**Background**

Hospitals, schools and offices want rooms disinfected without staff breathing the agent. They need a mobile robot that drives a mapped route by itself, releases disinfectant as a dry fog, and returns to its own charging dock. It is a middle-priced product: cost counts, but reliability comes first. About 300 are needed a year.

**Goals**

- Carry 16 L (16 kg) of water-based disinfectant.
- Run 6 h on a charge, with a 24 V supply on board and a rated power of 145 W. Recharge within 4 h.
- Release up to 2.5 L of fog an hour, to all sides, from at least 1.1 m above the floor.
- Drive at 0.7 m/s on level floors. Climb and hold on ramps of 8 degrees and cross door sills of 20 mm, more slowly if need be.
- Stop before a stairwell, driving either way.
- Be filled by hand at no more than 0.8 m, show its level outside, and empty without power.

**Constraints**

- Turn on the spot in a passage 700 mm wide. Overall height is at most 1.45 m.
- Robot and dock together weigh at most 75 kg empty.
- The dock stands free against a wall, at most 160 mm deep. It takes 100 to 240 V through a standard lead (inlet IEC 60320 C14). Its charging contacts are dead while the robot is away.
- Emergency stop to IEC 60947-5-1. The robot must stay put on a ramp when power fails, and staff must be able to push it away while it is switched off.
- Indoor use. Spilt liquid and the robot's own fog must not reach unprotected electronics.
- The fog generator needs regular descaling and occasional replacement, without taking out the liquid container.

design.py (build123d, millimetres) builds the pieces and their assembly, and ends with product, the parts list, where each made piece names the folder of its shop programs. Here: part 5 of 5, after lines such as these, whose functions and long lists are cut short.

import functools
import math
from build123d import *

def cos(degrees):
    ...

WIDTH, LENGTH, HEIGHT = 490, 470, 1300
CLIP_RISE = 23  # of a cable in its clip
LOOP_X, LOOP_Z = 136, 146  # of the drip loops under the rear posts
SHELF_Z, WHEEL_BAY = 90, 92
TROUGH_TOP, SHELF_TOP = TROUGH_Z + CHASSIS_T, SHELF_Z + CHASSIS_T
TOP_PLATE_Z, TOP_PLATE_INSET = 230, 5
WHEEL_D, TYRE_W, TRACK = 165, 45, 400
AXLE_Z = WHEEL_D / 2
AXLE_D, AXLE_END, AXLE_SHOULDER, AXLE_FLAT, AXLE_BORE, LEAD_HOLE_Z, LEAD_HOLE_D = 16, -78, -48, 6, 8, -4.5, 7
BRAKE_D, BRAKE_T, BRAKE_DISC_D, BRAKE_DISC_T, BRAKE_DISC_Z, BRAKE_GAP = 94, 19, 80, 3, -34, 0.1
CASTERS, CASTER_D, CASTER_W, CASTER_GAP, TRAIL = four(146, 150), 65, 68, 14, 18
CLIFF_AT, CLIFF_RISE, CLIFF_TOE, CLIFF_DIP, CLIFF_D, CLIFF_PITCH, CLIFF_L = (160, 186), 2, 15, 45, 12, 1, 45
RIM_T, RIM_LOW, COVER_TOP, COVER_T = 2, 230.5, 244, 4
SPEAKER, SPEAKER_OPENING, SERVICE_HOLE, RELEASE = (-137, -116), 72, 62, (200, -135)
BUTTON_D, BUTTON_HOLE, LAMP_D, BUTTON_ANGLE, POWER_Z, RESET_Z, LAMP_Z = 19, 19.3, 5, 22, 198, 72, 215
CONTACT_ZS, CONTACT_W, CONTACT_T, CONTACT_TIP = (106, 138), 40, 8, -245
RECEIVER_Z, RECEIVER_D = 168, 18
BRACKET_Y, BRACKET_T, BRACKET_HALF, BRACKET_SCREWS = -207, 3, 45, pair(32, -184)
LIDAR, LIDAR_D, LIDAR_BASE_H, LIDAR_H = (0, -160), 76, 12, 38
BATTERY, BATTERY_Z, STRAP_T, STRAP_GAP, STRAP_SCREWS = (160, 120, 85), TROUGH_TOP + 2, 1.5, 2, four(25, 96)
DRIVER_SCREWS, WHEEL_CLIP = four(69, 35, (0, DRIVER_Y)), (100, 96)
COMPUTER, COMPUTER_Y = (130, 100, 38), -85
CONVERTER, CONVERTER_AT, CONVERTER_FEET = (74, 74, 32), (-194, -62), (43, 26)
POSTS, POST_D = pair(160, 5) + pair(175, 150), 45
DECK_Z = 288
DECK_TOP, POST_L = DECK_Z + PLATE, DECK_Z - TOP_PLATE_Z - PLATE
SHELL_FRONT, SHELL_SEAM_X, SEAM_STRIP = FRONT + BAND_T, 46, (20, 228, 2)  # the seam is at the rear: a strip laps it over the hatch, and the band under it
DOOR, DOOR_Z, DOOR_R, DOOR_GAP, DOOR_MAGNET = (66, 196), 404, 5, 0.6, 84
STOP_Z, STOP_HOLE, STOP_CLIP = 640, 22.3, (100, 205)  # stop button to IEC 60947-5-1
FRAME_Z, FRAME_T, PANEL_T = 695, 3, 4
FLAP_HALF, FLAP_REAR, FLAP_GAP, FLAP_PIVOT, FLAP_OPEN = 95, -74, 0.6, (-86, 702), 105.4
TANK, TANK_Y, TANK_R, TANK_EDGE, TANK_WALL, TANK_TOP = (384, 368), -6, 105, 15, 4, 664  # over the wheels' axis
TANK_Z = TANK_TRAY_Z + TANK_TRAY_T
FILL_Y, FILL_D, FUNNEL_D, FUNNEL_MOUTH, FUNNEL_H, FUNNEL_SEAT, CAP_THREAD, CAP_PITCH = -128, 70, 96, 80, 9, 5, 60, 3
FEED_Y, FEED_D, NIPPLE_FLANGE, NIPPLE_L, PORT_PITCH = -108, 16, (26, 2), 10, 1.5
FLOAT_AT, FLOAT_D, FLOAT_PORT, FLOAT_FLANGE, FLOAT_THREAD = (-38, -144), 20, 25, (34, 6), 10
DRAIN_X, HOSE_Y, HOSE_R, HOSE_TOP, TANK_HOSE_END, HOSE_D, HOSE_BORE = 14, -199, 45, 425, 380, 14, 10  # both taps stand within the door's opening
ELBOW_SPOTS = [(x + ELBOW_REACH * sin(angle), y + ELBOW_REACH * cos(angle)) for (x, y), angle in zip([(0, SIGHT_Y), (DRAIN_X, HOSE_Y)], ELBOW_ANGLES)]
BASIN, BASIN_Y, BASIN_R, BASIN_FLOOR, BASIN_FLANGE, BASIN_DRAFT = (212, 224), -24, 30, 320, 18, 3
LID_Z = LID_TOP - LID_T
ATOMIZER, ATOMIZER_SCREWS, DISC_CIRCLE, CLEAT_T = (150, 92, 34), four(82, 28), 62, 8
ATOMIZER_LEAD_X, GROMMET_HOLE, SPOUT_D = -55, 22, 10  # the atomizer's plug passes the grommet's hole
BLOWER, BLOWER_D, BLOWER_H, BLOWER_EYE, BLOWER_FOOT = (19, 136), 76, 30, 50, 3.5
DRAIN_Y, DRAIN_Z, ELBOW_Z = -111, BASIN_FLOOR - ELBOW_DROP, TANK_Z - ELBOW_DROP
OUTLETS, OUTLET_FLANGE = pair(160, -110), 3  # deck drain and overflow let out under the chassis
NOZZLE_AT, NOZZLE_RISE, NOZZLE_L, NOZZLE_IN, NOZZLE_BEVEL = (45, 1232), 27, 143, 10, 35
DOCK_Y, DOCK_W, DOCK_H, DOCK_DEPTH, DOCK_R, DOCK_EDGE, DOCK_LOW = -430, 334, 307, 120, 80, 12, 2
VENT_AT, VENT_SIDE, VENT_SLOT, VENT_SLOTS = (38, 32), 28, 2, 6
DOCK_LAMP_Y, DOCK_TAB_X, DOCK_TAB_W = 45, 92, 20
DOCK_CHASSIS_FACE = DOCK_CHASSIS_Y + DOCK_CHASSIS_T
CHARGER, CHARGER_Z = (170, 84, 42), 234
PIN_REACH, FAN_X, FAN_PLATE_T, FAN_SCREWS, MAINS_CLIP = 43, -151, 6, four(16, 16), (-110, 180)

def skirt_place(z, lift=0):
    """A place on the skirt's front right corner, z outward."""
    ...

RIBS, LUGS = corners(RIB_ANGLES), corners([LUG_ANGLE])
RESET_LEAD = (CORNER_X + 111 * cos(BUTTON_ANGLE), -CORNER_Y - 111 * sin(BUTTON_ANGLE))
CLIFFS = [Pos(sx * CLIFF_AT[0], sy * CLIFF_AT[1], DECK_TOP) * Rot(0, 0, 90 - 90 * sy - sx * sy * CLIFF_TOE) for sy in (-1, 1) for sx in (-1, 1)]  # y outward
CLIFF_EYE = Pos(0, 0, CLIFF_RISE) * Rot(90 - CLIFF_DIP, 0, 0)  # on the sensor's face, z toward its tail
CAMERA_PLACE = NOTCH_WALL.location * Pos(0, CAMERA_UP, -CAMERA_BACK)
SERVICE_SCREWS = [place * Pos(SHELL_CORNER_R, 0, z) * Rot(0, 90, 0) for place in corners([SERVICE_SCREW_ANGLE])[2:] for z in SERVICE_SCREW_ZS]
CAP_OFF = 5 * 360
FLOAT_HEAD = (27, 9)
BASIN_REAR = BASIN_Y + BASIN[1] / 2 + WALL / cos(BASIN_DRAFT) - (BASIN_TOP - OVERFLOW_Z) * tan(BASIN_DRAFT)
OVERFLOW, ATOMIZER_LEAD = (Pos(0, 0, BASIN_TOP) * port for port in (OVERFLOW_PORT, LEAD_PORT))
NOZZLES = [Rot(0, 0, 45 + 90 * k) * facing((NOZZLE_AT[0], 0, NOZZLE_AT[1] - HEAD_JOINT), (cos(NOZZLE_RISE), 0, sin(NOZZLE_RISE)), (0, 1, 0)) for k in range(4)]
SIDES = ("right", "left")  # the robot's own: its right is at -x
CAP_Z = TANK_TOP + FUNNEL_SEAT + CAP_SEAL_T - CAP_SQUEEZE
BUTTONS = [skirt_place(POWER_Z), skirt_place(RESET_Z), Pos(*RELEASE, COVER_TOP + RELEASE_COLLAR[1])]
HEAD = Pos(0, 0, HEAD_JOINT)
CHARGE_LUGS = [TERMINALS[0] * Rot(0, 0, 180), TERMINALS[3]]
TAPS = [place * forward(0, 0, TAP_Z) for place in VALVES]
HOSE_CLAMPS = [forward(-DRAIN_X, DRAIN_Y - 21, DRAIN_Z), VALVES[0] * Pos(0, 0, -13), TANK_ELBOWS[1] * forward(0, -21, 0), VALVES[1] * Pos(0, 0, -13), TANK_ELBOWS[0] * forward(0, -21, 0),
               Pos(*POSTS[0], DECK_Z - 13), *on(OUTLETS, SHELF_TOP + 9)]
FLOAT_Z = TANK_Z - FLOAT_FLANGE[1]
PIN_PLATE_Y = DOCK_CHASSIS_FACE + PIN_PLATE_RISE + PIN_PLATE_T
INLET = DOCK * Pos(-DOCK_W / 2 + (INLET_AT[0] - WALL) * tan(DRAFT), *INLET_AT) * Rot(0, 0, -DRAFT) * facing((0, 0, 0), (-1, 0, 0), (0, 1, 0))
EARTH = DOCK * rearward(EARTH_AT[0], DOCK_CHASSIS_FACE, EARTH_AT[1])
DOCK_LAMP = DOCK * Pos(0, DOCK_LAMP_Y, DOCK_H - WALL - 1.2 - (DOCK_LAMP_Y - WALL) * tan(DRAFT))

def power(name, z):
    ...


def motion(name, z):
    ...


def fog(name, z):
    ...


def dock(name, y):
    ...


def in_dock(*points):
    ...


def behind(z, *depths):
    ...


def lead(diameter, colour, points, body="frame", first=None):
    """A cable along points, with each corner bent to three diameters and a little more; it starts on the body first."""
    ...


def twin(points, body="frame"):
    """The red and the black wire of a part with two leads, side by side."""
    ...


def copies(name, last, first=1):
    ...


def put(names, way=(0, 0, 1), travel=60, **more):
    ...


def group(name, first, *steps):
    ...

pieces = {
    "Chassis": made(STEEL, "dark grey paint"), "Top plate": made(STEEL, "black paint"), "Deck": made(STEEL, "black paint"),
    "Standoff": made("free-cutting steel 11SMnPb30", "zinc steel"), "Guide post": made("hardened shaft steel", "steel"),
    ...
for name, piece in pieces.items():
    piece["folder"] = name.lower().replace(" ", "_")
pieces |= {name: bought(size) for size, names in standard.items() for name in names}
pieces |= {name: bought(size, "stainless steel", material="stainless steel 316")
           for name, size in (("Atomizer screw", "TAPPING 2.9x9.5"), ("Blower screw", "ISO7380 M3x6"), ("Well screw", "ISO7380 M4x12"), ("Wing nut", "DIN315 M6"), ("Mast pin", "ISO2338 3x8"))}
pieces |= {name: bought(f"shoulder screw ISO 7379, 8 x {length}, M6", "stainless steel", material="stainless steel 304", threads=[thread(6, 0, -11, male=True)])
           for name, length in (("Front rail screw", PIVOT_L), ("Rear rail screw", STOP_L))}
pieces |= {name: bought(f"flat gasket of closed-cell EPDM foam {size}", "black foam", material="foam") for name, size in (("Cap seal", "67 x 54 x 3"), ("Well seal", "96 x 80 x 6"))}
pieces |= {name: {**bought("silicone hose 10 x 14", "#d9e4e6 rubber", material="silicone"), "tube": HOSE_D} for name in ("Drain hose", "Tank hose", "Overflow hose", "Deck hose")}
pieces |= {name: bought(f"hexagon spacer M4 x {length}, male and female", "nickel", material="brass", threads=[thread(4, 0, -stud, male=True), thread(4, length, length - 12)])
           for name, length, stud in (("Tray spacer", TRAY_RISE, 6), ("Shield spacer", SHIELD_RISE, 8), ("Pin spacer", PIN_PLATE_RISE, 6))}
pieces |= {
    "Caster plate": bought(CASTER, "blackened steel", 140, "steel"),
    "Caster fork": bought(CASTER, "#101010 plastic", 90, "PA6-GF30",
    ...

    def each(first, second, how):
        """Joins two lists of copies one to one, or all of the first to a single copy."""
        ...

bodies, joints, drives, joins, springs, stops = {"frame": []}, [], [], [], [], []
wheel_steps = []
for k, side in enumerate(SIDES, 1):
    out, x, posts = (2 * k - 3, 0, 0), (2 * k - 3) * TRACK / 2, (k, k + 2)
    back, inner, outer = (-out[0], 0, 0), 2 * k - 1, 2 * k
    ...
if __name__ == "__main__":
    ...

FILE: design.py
    for k, (x, y) in enumerate(CASTERS, 1):
        bodies |= {f"caster fork {k}": [f"Caster fork-{k}", f"Caster skid-{k}", *copies("Skid screw", 2 * k, 2 * k - 1)], f"caster wheel {k}": [f"Caster wheel-{k}"]}
        joints += [{"name": f"caster swivel {k}", "type": "hinge", "on": "frame", "moves": f"caster fork {k}", "at": [x, y, SHELF_Z - 12], "axis": [0, 0, 1]},
                   {"name": f"caster roll {k}", "type": "hinge", "on": f"caster fork {k}", "moves": f"caster wheel {k}", "at": [x, y - TRAIL, CASTER_D / 2], "axis": [1, 0, 0]}]
    bodies |= {"lidar head": ["Lidar head-1"], "flap": ["Fill flap-1", *copies("Flap magnet", 2), *copies("Hinge block", 2), *copies("Hinge pin", 2)], "drain tap": ["Drain tap-1"], "tank tap": ["Drain tap-2"],
               "fill cap": ["Fill cap-1", "Cap seal-1"], "drain door": ["Drain door-1", "Door knob-1", *copies("Door magnet", 2)]}
    joints += [{"name": "lidar scan", "type": "hinge", "on": "frame", "moves": "lidar head", "at": [*LIDAR, COVER_TOP + LIDAR_BASE_H], "axis": [0, 0, 1]},
               # A hand opens the flap, which then leans on the mast; shut, its magnets hold it on the well's strips
               {"name": "flap", "type": "hinge", "on": "frame", "moves": "flap", "at": [0, *FLAP_PIVOT], "axis": [-1, 0, 0], "range": [0, FLAP_OPEN], "holds_by": "hand"},
               *[{"name": name, "type": "hinge", "on": "frame", "moves": name, "at": list(TAPS[k - 1].position), "axis": [0, -1, 0], "range": [0, 90], "holds_by": [f"Drain tap-{k}", f"Drain valve-{k}"]}
                 for k, name in enumerate(("drain tap", "tank tap"), 1)],
               {"name": "fill cap", "type": "screw", "on": "frame", "moves": "fill cap", "at": [0, FILL_Y, CAP_Z], "axis": [0, 0, 1], "pitch": CAP_PITCH, "range": [0, CAP_OFF], "comes_out": True,
                "after": {"flap": FLAP_OPEN}, "holds_by": ["Cap seal-1", "Filler funnel-1"]},
               # Shut, the door is held by two pairs of magnets; off its seat it is in the hand
               {"name": "drain door", "type": "slide", "on": "frame", "moves": "drain door", "at": [0, SHELL_FRONT, DOOR_Z], "axis": [0, -1, 0], "range": [0, 40], "loose": True}]
    drives.append({"joint": "lidar scan", "by": ["Lidar base-1", "Lidar head-1"], "rated": 0.01, "peak": 0.03, "speed": 3600})
    stops += [{"joint": "flap", "at": 0, "between": ["Flap magnet-1", "Well strip-1"]}, {"joint": "flap", "at": FLAP_OPEN, "between": ["Fill flap-1", "Mast-1"]}]
    stops += [{"joint": name, "at": at, "between": [f"Drain tap-{k}", f"Drain valve-{k}"]} for k, name in enumerate(("drain tap", "tank tap"), 1) for at in (0, 90)]

    # ABS is solvent-cemented; prints, panes and magnets are bonded with flexible acrylic glue; PP and HDPE are welded
    joins += each(copies("Droop buffer", 4) + copies("Bump buffer", 4), 2 * copies("Guide post", 4), "press") + each(copies("Mast seal", 2), "Mast socket-1", "press")
    joins += each(copies("Guard standoff", 2), copies("Wheel guard", 2), "press") + each(copies("Board standoff", 10) + copies("Tray nut", 4), "Board tray-1", "press")
    joins += each(copies("Block insert", 4), "Contact block-1", "press") + each(copies("Cover standoff", 4), "Top plate-1", "press") + each(copies("Deck standoff", 4), "Deck-1", "press")
    joins += each(copies("Rib insert", 8), copies("Skirt rib", 8), "press") + each(copies("Skirt rib", 4) + ["Receiver window-1", "Status lamp-1"], "Front skirt-1", "glue") + each(copies("Skirt rib", 8, 5), "Rear skirt-1", "glue")
    joins += each(["Base rim-1", "Camera bezel-1"], "Base cover-1", "glue") + each(["Service plug-1", *copies("Post grommet", 2)], ["Base cover-1"] + 2 * ["Top plate-1"], "press")
    joins += [["Camera window-1", "Camera bezel-1", "glue"], ["Docking receiver-1", "Contact block-1", "glue"], ["Lamp plug-1", "Status lamp-1", "press"]]
    joins += [["Shelf grommet-1", "Chassis-1", "press"]] + each(copies("Hose grommet", 3), 2 * ["Top plate-1"] + ["Deck-1"], "press") + each(copies("Button plug", 3), ["Power button-1", "Reset button-1", "Release button-1"], "press")
    joins += each(copies("Battery pad", 2) + copies("Cable clip", 2), "Chassis-1", "glue") + each(["Battery pad-3"] + copies("Strap pad", 4), "Battery strap-1", "glue")
    joins += each(copies("Standpipe", 2) + ["Deck drain-1"], "Deck-1", "glue") + each(copies("Hanger stud", 4), "Tank tray-1", "press") + each(copies("Rail stud", 2), "Basin lid-1", "press")
    joins += each(copies("Atomizer cleat", 2) + ["Drain elbow-1", "Overflow barb-1", "Baffle-1"], "Basin-1", "weld") + [["Lead grommet-1", "Basin-1", "press"], ["Basin gasket-1", "Basin lid-1", "glue"]]
    joins += each(["Riser-1", "Basin lid-1"], "Mast ring-2", "glue") + [["Overflow clip-1", "Overflow hose-1", "clamp"], ["Feed grommet-1", "Basin lid-1", "press"], ["Well grommet-1", "Filler well-1", "press"]]
    hose_ends = 2 * ["Drain hose-1"] + 2 * ["Tank hose-1"] + ["Sight hose-1"] + 2 * ["Deck hose-1"] + 2 * ["Overflow hose-1"]
    joins += each(["Drain elbow-1", "Drain valve-1", "Tank elbow-2", "Drain valve-2", "Tank elbow-1", "Deck drain-1", *copies("Overflow outlet", 2), "Overflow barb-1"], hose_ends, "press")
    joins += each(copies("Hose clamp", 8), hose_ends, "crimp") + each(["Filler funnel-1", "Feed nipple-1", "Float socket-1", *copies("Tank elbow", 2)], "Tank-1", "weld") + [["Vent plug-1", "Sight hose-1", "press"]]
    joins += each(["Band-1", "Seam strip-1", "Window bezel-1", "Door frame-1"] + copies("Shell lug", 4) + copies("Hatch boss", 4), "Shell-1", "glue") + [["Level pane-1", "Window bezel-1", "glue"]]
    joins += each(copies("Hatch insert", 4), copies("Hatch boss", 4), "press") + [["Inlet grille-1", "Service hatch-1", "glue"]]
    joins += each(["Door knob-1"] + copies("Door magnet", 2), "Drain door-1", "glue") + each(copies("Door magnet", 4, 3), "Door frame-1", "glue")
    joins += each(copies("Tank pad", 4) + ["Stop lead clip-1"], "Top frame-1", "glue") + each(copies("Frame nut", 12), "Top frame-1", "press") + each(copies("Panel magnet", 8), "Top frame-1", "magnet")
    joins += each(copies("Panel magnet", 8) + copies("Hinge block", 4, 3), "Top panel-1", "glue") + each(copies("Flap magnet", 2) + copies("Hinge block", 2), "Fill flap-1", "glue") + each(copies("Hinge pin", 2), copies("Hinge block", 2), "glue")
    joins += [["Mast ring-1", "Mast-1", "glue"], ["Mast pin-1", "Mast socket-1", "glue"], ["Head bowl-1", "Mast-1", "glue"], ["Head cap-1", "Head bowl-1", "glue"]] + each(copies("Nozzle", 4), "Head cap-1", "glue")
    joins += each(["Dock floor-1", "Dock lamp-1"] + copies("Dock boss", 6, 3), "Dock case-1", "glue") + each(copies("Dock boss", 2) + copies("Dock foot", 4) + ["Fan plate-1", "Dock sole-1"], "Dock floor-1", "glue")
    joins += each(copies("Hatch magnet", 3), "Dock hatch-1", "glue") + each(copies("Hatch magnet", 3), "Dock chassis-1", "magnet") + [["Mains inlet-1", "Dock case-1", "snap"]]
    joins += each(copies("Chassis standoff", 3) + copies("Dock board standoff", 4) + copies("Charger nut", 4) + copies("Dock chassis nut", 5), "Dock chassis-1", "press") + [["Cable clip-3", "Dock chassis-1", "glue"]]

    UP, DOWN, AHEAD, BEHIND, TO_RIGHT, TO_LEFT = (0, 0, 1), (0, 0, -1), (0, -1, 0), (0, 1, 0), (-1, 0, 0), (1, 0, 0)

    def z_of(place, sign=1):
        return tuple(Plane(place).z_dir * sign)

    def skirt_steps(first):
        return [step for n in range(first, first + 4) for step in (put(f"Skirt rib-{n}", tuple(-Plane(RIBS[n - 1]).x_dir), 40), put(f"Rib insert-{n}", DOWN, 70))]

    def sensor_steps(k):
        tail = z_of(CLIFFS[k - 1] * CLIFF_EYE)
        return [group(f"floor sensor {k}", f"Floor sensor bracket-{k}", put(f"Floor sensor-{k}", tail), put(f"Floor sensor nut-{k}", tail)), put(f"@floor sensor {k}")]

    # Every lead is plugged into its board before the drip shield goes on; its far end plugs in later, at the button, lamp, sensor or fog board.
    # For service, each skirt slides off by itself, the front one 80 mm on slack leads to be unplugged. A 7 mm spanner frees shield and tray, which draw out to the rear and free the battery.
    # A wheel comes out of its clamp and brake, and the lidar slides out of the slot. With collar, mast, top panel and well off, four screws free the shell, and four more the frame over the tank.
    # The operator descales the atomizer in place: citric acid goes in at the filler, and out at the basin's tap.
    # To change a disc or the atomizer: drain the basin and leave its hose out of the holder, take off the rear hatch, pull off the overflow hose, slacken two wing nuts, draw the basin off its rails, and lift it over the sill on its slack lead.
    order = [
        {"put": ["Chassis-1"]}, put(["Shelf grommet-1"] + copies("Cable clip", 2) + copies("Overflow outlet", 2), travel=30), put(copies("Valve nut", 2), DOWN),
        put(copies("Standoff", 6) + copies("Guide post", 4)), put(copies("Guide washer", 4), DOWN), put(copies("Frame screw", 10), DOWN),
        *[{"group": f"caster {k}", "steps": [{"put": [f"Caster {part}-{k}" for part in ("plate", "fork", "wheel")]}, put(f"Caster skid-{k}", BEHIND), put(copies("Skid screw", 2 * k, 2 * k - 1), BEHIND)]} for k in range(1, 5)],
        *[put(f"@caster {k}", DOWN, 70) for k in range(1, 5)], put(copies("Caster screw", 16), travel=150),
        *[{"put": copies("Caster nut", 16)[k::2], "path": [[0, 0, -12], [aside, 0, 0], [0, 0, -80]]} for k, aside in enumerate((-40, 40))],

        put(copies("Droop buffer", 4), travel=200), *wheel_steps, put(copies("Spring seat", 4), travel=110), put(copies("Bump buffer", 4), travel=100), put(copies("Wheel spring", 4), travel=150),
        put(copies("Spring sleeve", 4), travel=120), put(copies("Spring retainer", 4), TO_LEFT, 30),
        *[step for k, way in ((1, TO_RIGHT), (2, TO_LEFT)) for step in (group(f"guard {k}", f"Wheel guard-{k}", put(f"Guard standoff-{k}", (-way[0], 0, 0), 40)), put(f"@guard {k}", way))],
        put(copies("Guard screw", 4), travel=150),
        put(copies("Battery pad", 2), travel=200), put("Battery-1", travel=200), group("strap", "Battery strap-1", put(["Battery pad-3"] + copies("Strap pad", 4), DOWN, 100)), put("@strap", travel=150), put(copies("Strap screw", 4), travel=150),
        put("Motor driver-1", travel=150), put(copies("Driver screw", 4), travel=150),
        group("front unit", "Contact block-1", put(copies("Block insert", 4) + copies("Terminal sleeve", 4), BEHIND, 20), put(copies("Charging contact", 2) + ["Docking receiver-1"], AHEAD, 40),
              put(copies("Charge lug", 2), BEHIND, 20), put(copies("Terminal screw", 4), BEHIND, 30), put("Front bracket-1", BEHIND, 40), put(copies("Block screw", 4), BEHIND), put("Depth camera-1", z_of(CAMERA_PLACE)), put(copies("Camera screw", 2), z_of(CAMERA_PLACE, -1))),
        put("@front unit", travel=150), put(copies("Bracket screw", 2), travel=150), put(copies("Tray spacer", 4), travel=150),
        group("electronics", "Board tray-1", put(copies("Board standoff", 10) + copies("Tray nut", 4), DOWN, 20), put(["Power board-1", "Motion board-1", "Computer-1"]), put(copies("Board screw", 10) + copies("Computer screw", 4))),
        put("@electronics", travel=120), put(copies("Shield spacer", 4), travel=100), put("Drip shield-1"), put(copies("Shield screw", 4)),
        group("top plate", "Top plate-1", put(copies("Cover standoff", 4) + copies("Post grommet", 2) + copies("Hose grommet", 2) + ["Lidar grommet-1", "Loudspeaker-1"], DOWN, 20), put(copies("Slot post", 4) + ["Lidar spacer-1"]), put(["Lidar base-1", "Lidar head-1"]),
              put(copies("Post screw", 12) + copies("Lidar screw", 4) + copies("Speaker screw", 4), DOWN, 40)),
        put("@top plate"), put(copies("Guide washer", 8, 5), travel=80), put(copies("Frame screw", 20, 11), travel=80),
        group("bezel", "Camera bezel-1", put("Camera window-1", z_of(CAMERA_PLACE, -1), 30)),
        group("base cover", "Base cover-1", put("Base rim-1", DOWN, 30), put("@bezel", UP, 50), put(["Release collar-1", "Service plug-1"], travel=30), put("Release button-1", travel=40), put("Button nut-3", DOWN, 25)),
        put("@base cover", travel=100), put(copies("Cover screw", 4), travel=70), put("Button plug-3", DOWN, 25),
        group("deck", "Deck-1", put(copies("Deck standoff", 4), DOWN, 20), put(copies("Lower pillar", 4) + copies("Standpipe", 2) + ["Hose grommet-3"]), put(copies("Pillar screw", 4), DOWN, 30),
              put(["Fog board-1", "Fog converter-1"], travel=200), put(copies("Fog board screw", 4) + copies("Converter screw", 4), travel=200)),
        put("@deck"), put(copies("Post screw", 24, 13), travel=220), *[step for k in range(1, 5) for step in sensor_steps(k)], put(copies("Floor sensor screw", 8), travel=200),
        group("deck drain", "Deck hose-1", put("Hose clamp-6", travel=30), put("Hose clamp-7", DOWN, 30)), {"put": ["@deck drain"], "in_place": "threaded"},
        put("Deck drain-1", travel=30),  # clipped to the hose while its end stands out of the deck
        group("lid", "Basin lid-1", put(copies("Rail stud", 2) + ["Riser-1", "Feed grommet-1"]), put("Mast ring-2", travel=260), put("Basin gasket-1", DOWN),
              put("Blower-1", travel=260), put("Air hood-1", travel=260), put(copies("Blower screw", 4), travel=260)),
        group("tank tray", "Tank tray-1", put(copies("Hanger stud", 4), travel=20), put(copies("Upper pillar", 4)), put(copies("Pillar screw", 12, 9) + copies("Lid hanger", 4), DOWN, 30), put("@lid", DOWN, 260),
              put(copies("Basin rail", 2), DOWN), put(copies("Front rail screw", 2) + copies("Rear rail screw", 2) + copies("Wing nut", 2), DOWN)),
        put("@tank tray", travel=230), put(copies("Pillar screw", 8, 5), travel=240),
        group("basin", "Basin-1", put(copies("Atomizer cleat", 2) + ["Baffle-1"], travel=130), put("Drain elbow-1", DOWN, 20), put("Overflow barb-1", z_of(OVERFLOW), 40),
              put("Atomizer-1", travel=130), put(copies("Atomizer screw", 4), travel=130), put("Lead grommet-1", z_of(ATOMIZER_LEAD), 20)),
        put("@basin", BEHIND, 400),
        group("drain", "Drain hose-1", put("Hose clamp-1", BEHIND, 30), put("Hose clamp-2", travel=30), put(["Drain valve-1", "Drain tap-1"], travel=30)), put("@drain", AHEAD),
        group("overflow", "Overflow hose-1", put("Overflow clip-1", z_of(OVERFLOW, -1), 30), put("Hose clamp-8", DOWN, 30)), {"put": ["@overflow"], "in_place": "threaded"},
        group("front skirt", "Front skirt-1", *skirt_steps(1), put("Receiver window-1", AHEAD, 20), put("Power button-1", z_of(skirt_place(POWER_Z)), 40), put("Reset button-1", z_of(skirt_place(RESET_Z)), 40),
              *[put(name, z_of(skirt_place(z), -1), 25) for name, z in (("Button nut-1", POWER_Z), ("Button nut-2", RESET_Z), ("Status lamp-1", LAMP_Z),
                                                                       ("Button plug-1", POWER_Z), ("Button plug-2", RESET_Z), ("Lamp plug-1", LAMP_Z))]),
        put("@front skirt", AHEAD, 260), group("rear skirt", "Rear skirt-1", *skirt_steps(5)), put("@rear skirt", BEHIND, 260),
        put(copies("Rib screw", 8), DOWN, 110), put("Skirt screw-1", TO_RIGHT, 20), put("Skirt screw-2", TO_LEFT, 20),
        group("fill cap", "Fill cap-1", put("Cap seal-1", DOWN, 20)),
        group("sight hose", "Sight hose-1", put(["Level ball-1", "Hose clamp-5"], z_of(HOSE_CLAMPS[4], -1), 40)),
        group("tank drain", "Tank hose-1", put("Hose clamp-3", z_of(HOSE_CLAMPS[2], -1), 30), put("Hose clamp-4", DOWN, 30), put(["Drain valve-2", "Drain tap-2"], DOWN, 30)),
        group("tank", "Tank-1", put("Filler funnel-1"), put(copies("Tank elbow", 2) + ["Feed nipple-1", "Float socket-1"], DOWN, 30), put(["Feed valve-1", "Float switch-1"], DOWN),
              put("@fill cap", travel=40), put("@sight hose", z_of(HOSE_CLAMPS[4]), 22), put("@tank drain", z_of(HOSE_CLAMPS[2]), 22)), put("@tank", travel=440),
        {"put": ["Hose holder-1"], "path": [[0, 25, 0], [-55, 0, 0], [0, -100, 0]]}, put(copies("Holder screw", 2), travel=420),
        group("socket", "Mast socket-1", put("Mast pin-1", TO_LEFT, 30), put("Mast seal-1", DOWN, 40), put("Mast seal-2", travel=40)),
        group("top frame", "Top frame-1", put(copies("Frame nut", 12) + copies("Tank pad", 4) + ["Stop lead clip-1"], DOWN, 20), put("@socket"), put(copies("Socket screw", 4))),
        put("@top frame", travel=80), put(copies("Pillar screw", 16, 13)),
        group("door frame", "Door frame-1", put(copies("Door magnet", 4, 3), AHEAD, 20)), group("window", "Window bezel-1", put("Level pane-1", BEHIND, 20)),
        *[group(f"hatch boss {k}", f"Hatch boss-{k}", put(f"Hatch insert-{k}", z_of(place), 20)) for k, place in enumerate(SERVICE_SCREWS, 1)],
        group("shell", "Shell-1", put("Seam strip-1", AHEAD), put("Band-1", DOWN, 30), put("@window", BEHIND), put("@door frame", BEHIND),
              put("Stop button-1", BEHIND), put("Stop button nut-1", AHEAD), *[put(f"@hatch boss {k}", z_of(place, -1), 30) for k, place in enumerate(SERVICE_SCREWS, 1)]),
        put("@shell", travel=450), put(copies("Shell lug", 4)), put(copies("Lug screw", 4)),
        group("service hatch", "Service hatch-1", put("Inlet grille-1", BEHIND)), put("@service hatch", BEHIND), *[put(f"Hatch screw-{k}", z_of(place), 20) for k, place in enumerate(SERVICE_SCREWS, 1)],
        put("Well seal-1"), group("well", "Filler well-1", put("Well grommet-1")), put("@well"), put(copies("Well strip", 2) + ["Vent plug-1"]), put(copies("Well screw", 4)),
        group("flap", "Fill flap-1", put(copies("Hinge block", 2) + copies("Flap magnet", 2), DOWN, 20)),
        group("top panel", "Top panel-1", put(copies("Panel magnet", 8) + copies("Hinge block", 4, 3), DOWN, 20), put("@flap", travel=30), put("Hinge pin-1", TO_LEFT, 45), put("Hinge pin-2", TO_RIGHT, 45)),
        put("@top panel"), group("mast", "Mast-1", put("Mast ring-1", DOWN)), put("@mast"), put("Collar-1", travel=520),
        group("head", "Head cap-1", *[put(f"Nozzle-{n}", z_of(place), 30) for n, place in enumerate(NOZZLES, 1)], put("Head bowl-1", DOWN, 20)),
        put("@head", travel=30),
        group("door", "Drain door-1", put("Door knob-1", AHEAD, 20), put(copies("Door magnet", 2), BEHIND, 20)), put("@door", AHEAD, 30),
        group("dock floor", "Dock floor-1", put(copies("Dock foot", 4), DOWN, 20), put(copies("Dock boss", 2) + ["Fan plate-1"]), put("Dock fan-1", TO_LEFT, 30), put(copies("Fan screw", 4), TO_LEFT, 30), put("Dock sole-1")),
        group("pins", "Pin plate-1", put(copies("Charging pin", 2) + ["Beacon-1"], BEHIND), put(copies("Pin nut", 3), AHEAD, 30)),
        group("dock chassis", "Dock chassis-1", put(copies("Chassis standoff", 3), BEHIND, 20), put(copies("Dock board standoff", 4) + copies("Charger nut", 4) + copies("Dock chassis nut", 5), AHEAD, 20),
              put(["Charger-1", "Dock board-1", "Earth lock washer-1", "Cable clip-3"] + copies("Pin spacer", 4), BEHIND),
              put("Earth lug-1", BEHIND, 90), put(copies("Charger screw", 4) + copies("Dock board screw", 4) + ["Earth screw-1"], BEHIND, 90), put("@pins", BEHIND), put(copies("Pin plate screw", 4), BEHIND),
              put("Dock back-1", AHEAD, 20), put(copies("Chassis screw", 3), AHEAD, 20)),
        group("hatch", "Dock hatch-1", put(copies("Hatch magnet", 3), BEHIND, 20)),
        group("dock", "Dock case-1", put("Dock lamp-1", DOWN, 30), put(copies("Dock boss", 6, 3), AHEAD, 30), put("@dock floor", AHEAD, 140), put("Mains inlet-1", z_of(INLET)), put("@dock chassis", AHEAD, 150),
              put(copies("Back screw", 6), AHEAD, 20), put("@hatch", AHEAD, 20)),
        put("@dock", AHEAD),
    ]

    def members(name):
        """All copies of a group of the order."""
        steps = next(step["steps"] for step in order if step.get("group") == name)
        return [copy for step in steps for item in step["put"] for copy in (members(item[1:]) if item[0] == "@" else [item])]

    TO_PINS = CONTACT_TIP - (DOCK_Y + PIN_PLATE_Y + PIN_REACH)
    bodies["dock"] = members("dock")
    joints.append({"name": "dock", "type": "slide", "on": "frame", "moves": "dock", "at": [0, DOCK_Y, 0], "axis": [0, -1, 0], "range": [-TO_PINS, 700], "loose": True})

    # Rails
    #   24 V 20 A: battery (21 to 29.4 V), main fuse F1 on the power board. The charging contacts feed it through F3, the switch Q2 and diodes, so they are dead away from the dock;
    #     the motion board sees the dock's voltage, and opens Q2 before it drives off.
    #   24 V 16 A, switched: relay K1, whose coil runs through the power button, the stop button and Q1. It feeds the motor driver, and through F2 (7.5 A) the fog converter.
    #     The motion board first charges the rail through Q4, a PTC and resistors, for 0.3 s at most; it closes K1 only if the rail has risen, and refuses to run if it does not fall after a stop.
    #     The stop button is wired to the driver's stop input too: the driver slows the wheels by 1.7 m/s2, on a slope by 0.7, then hands over to the brakes; half a second after the stop the relay opens by itself.
    #     Without this rail, for whatever reason, the brakes' springs hold both wheels. On a slope, which the inertial sensor tells, the robot goes 0.3 m/s at most, and the motion board sets the driver to the softer stop.
    #   24 V 3 A, brake release: straight from the battery through F5 and the latching release button, ahead of F1, K1, the power button and the stop button. It opens both brakes, so the robot can be pushed,
    #     and holds K1 open meanwhile. The robot parks with a tenth of its charge left; a flat pack is woken by carrying the dock to its contacts.
    #   24 V 6 A, regulated: fog converter, for the fog board.
    #   12 V 2 A: converter U1, for the computer, which feeds lidar, camera (USB, 5 V) and loudspeaker. 5 V 1 A: converter U2, for the motion board. Both stay on at a stop.
    #   Dock: mains inlet with switch and fuse, charger 29.4 V 5 A, dock board; its relay closes on the pins when it finds the robot, and opens when the current ends. 12 V for fan and beacon.
    # Loads and inputs
    #   Hub motors with Hall sensors and encoders: motor driver, one cable each through the axle, whose sheath ends in the bore. The driver takes CAN from the motion board.
    #   Brakes: power board, where diodes join the release with the driver's two outputs; these drop to half the voltage once the brakes are open.
    #   Floor sensors, docking receiver, reset button, status lamp: motion board. Atomizer with level probe, blower, feed valve, float switch: fog board, on a serial line from the motion board.
    #     While the robot drives, the fog board turns the atomizer down from 100 to 80 W, and on a slope off.
    # Every lead from the body hangs in a drip loop under its post, before it rises to pass under the shield.
    # The stop button's lead plugs in, under the top frame's rear notch. Only the clips of the leads that move, hang or carry mains are drawn; the rest are tied to spacers and pillars
    (post_x, post_y), (lead_x, _), (_, stop_y), (mains_x, _) = POSTS[3], WHEEL_CLIP, STOP_CLIP, MAINS_CLIP
    lead_z, stop_z, mains_y = SHELF_TOP + CLIP_RISE, FRAME_Z - CLIP_RISE, DOCK_CHASSIS_FACE + CLIP_RISE
    cores_x, brake_x, brake_rim = TRACK / 2 + LEAD_HOLE_Z, TRACK / 2 + AXLE_SHOULDER + 6, BRAKE_D / 2 * cos(45)
    sheath_x, converter_z, converter_y = cores_x - 10, DECK_TOP + 20, CONVERTER_AT[1] + CONVERTER[0] / 2

    def up_post(way, across_bore, along_bore, lane, top):
        """From a lane under the shield down into a drip loop, and up through a rear post, at a place in its bore."""
        x, inner, y, low = way * (post_x + across_bore), way * (LOOP_X - across_bore), post_y + along_bore, LOOP_Z - across_bore
        return [(inner, y, lane), (inner, y, low), (x, y, low), (x, y, top)]

    def sensor_tail(k):
        return [tuple((CLIFFS[k] * CLIFF_EYE * Pos(0, 0, CLIFF_L + back)).position) for back in (30, 0)]

    sensor_z = sensor_tail(0)[0][2]
    cables = [
        lead(6, "red", [(BATTERY[0] / 2, 40, 112), (114, 40, 112), (114, 40, 195), *power("battery", 195)[::-1]]),
        lead(6, "red", [*power("drives", 195), (122, 147, 195), (122, 147, 114), (63, 147, 114)]),
        *[lead(6, "black", [(way * sheath_x, 0, AXLE_Z), (way * lead_x, 0, AXLE_Z), (way * lead_x, 52, AXLE_Z - 4), (way * lead_x, 52, lead_z), (way * lead_x, 128, lead_z), (way * 63, 128, lead_z)],
               first=f"{side} carrier") for way, side in zip((-1, 1), SIDES)],
        *[lead(1.5, colour, [(way * sheath_x, y, AXLE_Z), (way * cores_x, y, AXLE_Z), (way * cores_x, y, AXLE_Z + 30)], f"{side} carrier")
          for way, side in zip((-1, 1), SIDES) for colour, y in (("yellow", -1.6), ("green", 0), ("blue", 1.6))],
        *[lead(1.2, "grey", [(way * sheath_x, 0, AXLE_Z + 1.6), (way * (cores_x - 1.6), 0, AXLE_Z + 1.6), (way * (cores_x - 1.6), 0, AXLE_Z + 15), (way * (cores_x - 3), 0, AXLE_Z + 22)], f"{side} carrier")
          for way, side in zip((-1, 1), SIDES)],
        *[lead(3, "black", [(way * brake_x, brake_rim, AXLE_Z + brake_rim), (way * brake_x, 62, AXLE_Z + 62), (way * brake_x, 112, 125), (way * 128, 112, 125), (way * 128, 80, 125), (way * 128, 80, 175),
                            *power(f"{side} brake", 175)[::-1]], first=f"{side} carrier") for way, side in zip((-1, 1), SIDES)],
        lead(3, "black", [*power("brake outputs", 180), (114, 112, 180), (114, 112, 108), (95, 118, 108), (63, 118, 108)]),
        *[lead(3, "grey", [*motion(f"front {side} floor", 199), (way * 60, 100, 199), *up_post(way, 2.6, -2.6, 199, sensor_z), (way * 222, 110, sensor_z), (way * 222, -80, sensor_z), *sensor_tail(k)])
          for k, (way, side) in enumerate(zip((-1, 1), SIDES))],
        *[lead(3, "grey", [*motion(f"rear {side} floor", 192), (way * 40, 120, 192), *up_post(way, 2.6, 2.6, 192, sensor_z + 22), (way * 165, 100, sensor_z + 22), (way * 139, 112, sensor_z + 22), *sensor_tail(k)])
          for k, (way, side) in enumerate(zip((-1, 1), SIDES), 2)],
        lead(4, "grey", [*power("control", 186), *motion("control", 186)[::-1]]),
        lead(3, "yellow", [*power("enable", 178), (-122, 170, 178), (-122, 170, 110), (-63, 170, 110)]),
        *[lead(3, colour, [*[tuple((place * Pos(0, along, out)).position) for along, out in ((-15, 2.2), (-25, 2.2), (-25, y - BRACKET_Y))], (x, y, z), (x, y, high), (x, 72, high), (-10, 72, high), *power("charge", high)[::-1]])
          for place, (colour, z, x, y, high) in zip(CHARGE_LUGS, (("black", CONTACT_ZS[0] + 25, -118, -164, 188), ("red", CONTACT_ZS[1] - 25, -113, -158, 184)))],
        lead(4, "yellow", [*power("computer", 180), (-56, -10, 180), (-56, COMPUTER_Y + COMPUTER[1] / 2, 180)]),
        lead(3, "red", [*power("logic", 176), *motion("supply", 176)[::-1]]),
        lead(3, "blue", [*motion("driver", 196), (-122, 140, 196), (-122, 140, 110), (-63, 140, 110)]),
        lead(3, "grey", [*motion("computer", 176), (-32, COMPUTER_Y + COMPUTER[1] / 2, 176)]),
        lead(4, "black", [(*LIDAR, COVER_TOP), (*LIDAR, 174), (0, COMPUTER_Y - COMPUTER[1] / 2, 174)]),
        lead(4, "black", [*[tuple((CAMERA_PLACE * Pos(x, 0, 8)).position) for x in (45, 60)], (60, -165, 205), (48, -165, 170), (48, COMPUTER_Y - COMPUTER[1] / 2, 170)]),
        lead(3, "grey", [(0, BRACKET_Y, RECEIVER_Z), (0, -182, RECEIVER_Z), (-16, -182, 194), *motion("receiver", 194)[::-1]]),
        *twin([(*SPEAKER, TOP_PLATE_Z - 26), (*SPEAKER, 172), (-100, -95, 172), (-COMPUTER[0] / 2, -95, 172)]),
        *twin([*behind(POWER_Z, 25, 52), (172, -132, 135), (140, -124, 135), (120, -100, 201), *power("switch", 201)[::-1]]),
        *twin([*behind(LAMP_Z, 11.1, 24), (180, -142, 206), (170, -148, 140), (140, -142, 140), (125, -120, 196), *motion("lamp", 196)[::-1]]),
        *twin([*behind(RESET_Z, 25), (*RESET_LEAD, RESET_Z + 1.7), (*RESET_LEAD, 180), (125, -130, 191), *motion("reset", 191)[::-1]]),
        *twin([tuple((BUTTONS[2] * Pos(0, 0, -25)).position), (*RELEASE, 214), (160, -122, 216), (118, -80, 180), *power("release", 180)[::-1]]),
        lead(4, "red", [*power("stop", 203), *up_post(1, -2.5, 0, 203, 335), (195, 170, 380), (160, stop_y, 450), (160, stop_y, stop_z), (45, stop_y, stop_z), (45, stop_y, STOP_Z), (10, stop_y, STOP_Z)]),
        lead(5, "red", [*power("fog", 187), *up_post(-1, -2.2, 2.3, 187, 342), (-222, 110, 342), (-222, 40, 342), (-215, 5, converter_z), (-215, converter_y, converter_z)]),
        lead(5, "red", [(-185, converter_y, converter_z), (-185, 5, converter_z), (-185, 40, 338), *fog("supply", 338)[::-1]]),
        lead(4, "blue", [*motion("fog", 203), *up_post(-1, -2.2, -2.7, 203, 337), *fog("signal", 337)[::-1]]),
        lead(5, "black", [*fog("atomizer", 392), (-120, 74, 392), (-118, 150, 392), (-100, 150, 320), (-100, 205, 320), (ATOMIZER_LEAD_X, 205, 320),
                          *[tuple((ATOMIZER_LEAD * Pos(0, 0, out)).position) for out in (115, -22)], (ATOMIZER_LEAD_X, BASIN_REAR - 22, 350), (ATOMIZER_LEAD_X, ATOMIZER[1] / 2, 350)]),
        *twin([*fog("blower", 456), (-70, BLOWER[1], 456), (BLOWER[0] - BLOWER_D / 2, BLOWER[1], 456)]),
        *twin([*fog("valve", 460), (-151, FEED_Y, 460), (-44, FEED_Y, 460)]),
        *twin([*fog("float", 451), (-166, -124, 451), (-100, -124, 451), (*FLOAT_AT, 451), (*FLOAT_AT, FLOAT_Z - FLOAT_HEAD[1])]),
        lead(6, "brown", in_dock((-135.2, mains_y, 78), (mains_x, mains_y, 78), (mains_x, mains_y, CHARGER_Z), (-CHARGER[0] / 2, mains_y, CHARGER_Z)), "dock"),
        lead(3, "green", [*in_dock((-135.6, 27, 88), (-120, 27, 88)), *[tuple((EARTH * Pos(0, y, 2.7)).position) for y in (-40, -15)]], "dock"),
        lead(4, "red", [*dock("charger", 46), *in_dock((78, 46, 178), (78, 46, CHARGER_Z - CHARGER[1] / 2))], "dock"),
        *[lead(3, colour, [*dock("pins", y), *in_dock((0, y, z), (0, PIN_PLATE_Y - 26, z))], "dock") for colour, z, y in (("black", CONTACT_ZS[0], 44), ("red", CONTACT_ZS[1], 49))],
        *twin([*dock("fan", 40), *in_dock((60, 40, 50), (-90, *VENT_AT), (FAN_X + FAN_PLATE_T + 10, *VENT_AT))], "dock"),
        *twin([*dock("beacon", 58), *in_dock((0, 58, RECEIVER_Z), (0, PIN_PLATE_Y - 14, RECEIVER_Z))], "dock"),
        *twin([*dock("lamp", 66), *in_dock((110, 66, 285), (0, DOCK_LAMP_Y, 285)), tuple((DOCK_LAMP * Pos(0, 0, -4)).position)], "dock"),
    ]

    def drive(way, scan, seconds, sill=0, swivel=0):
        turned_to = {f"{side} suspension": sill for side in SIDES} | {f"caster swivel {k}": swivel for k in range(1, 5)}
        return {"move": {"roll": way, "dock": -way, "lidar scan": scan, **turned_to}, "seconds": seconds}

    product = {
        "name": "Dry-fog disinfection mobile robot with charging dock",
        "yearly": 300,
        "pieces": pieces, "bodies": bodies, "joins": joins, "joints": joints, "stops": stops, "springs": springs, "drives": drives, "cables": cables, "order": order,
        "rolls": {"along": [0, -1, 0], "wheels": [[f"{side} wheel", f"Tyre-{k}"] for k, side in enumerate(SIDES, 1)] + [[f"caster roll {k}", f"Caster wheel-{k}"] for k in range(1, 5)]},
        "tools": [{"on": "Tank-1", "at": [0, TANK_Y, TANK_Z + 70], "payload_kg": 16}],
        "carries": [{"on": ["Tank-1"], "newtons": 160}],
        "show": [{"move": {"flap": FLAP_OPEN}, "seconds": 0.5}, {"move": {"fill cap": CAP_OFF}, "seconds": 0.6}, {"move": {"fill cap": 0}, "seconds": 0.6}, {"move": {"flap": 0}, "seconds": 0.4},
                 drive(-350, 720, 1), drive(-450, 1080, 0.4, sill=15), drive(-600, 1440, 0.5), drive(-540, 1800, 0.6, swivel=180), drive(TO_PINS, 3240, 2, swivel=180)],
        "spec": {"grams": 58500,
                 "size": [None, None, HEIGHT], "volts": 24, "watts": 145,
                 "run_hours": 6,
                 "flows": [{"of": "air", "bar": 0.002, "in": [*BLOWER, LID_Z + 1], "out": list((HEAD * NOZZLES[0] * Pos(0, 0, NOZZLE_L - 3)).position), "bore": 6},
                           {"of": "water", "bar": 0.02, "in": [-DRAIN_X, DRAIN_Y, BASIN_FLOOR], "out": [-DRAIN_X, HOSE_Y, HOSE_TOP + 43], "open": {"drain tap": 90}, "shut": {"drain tap": 0}, "bore": 6},
                           {"of": "water", "bar": 0.03, "in": [*ELBOW_SPOTS[1], TANK_Z], "out": [DRAIN_X, HOSE_Y, TANK_HOSE_END - 43], "open": {"tank tap": 90}, "shut": {"tank tap": 0}, "bore": 6},
                           {"of": "water", "bar": 0.03, "in": list(OVERFLOW.position), "out": [*OUTLETS[1], SHELF_TOP - 15], "bore": 6},
                           {"of": "water", "bar": 0.02, "in": [*POSTS[0], DECK_Z], "out": [*OUTLETS[0], SHELF_TOP - 15], "bore": 6}]},
    }
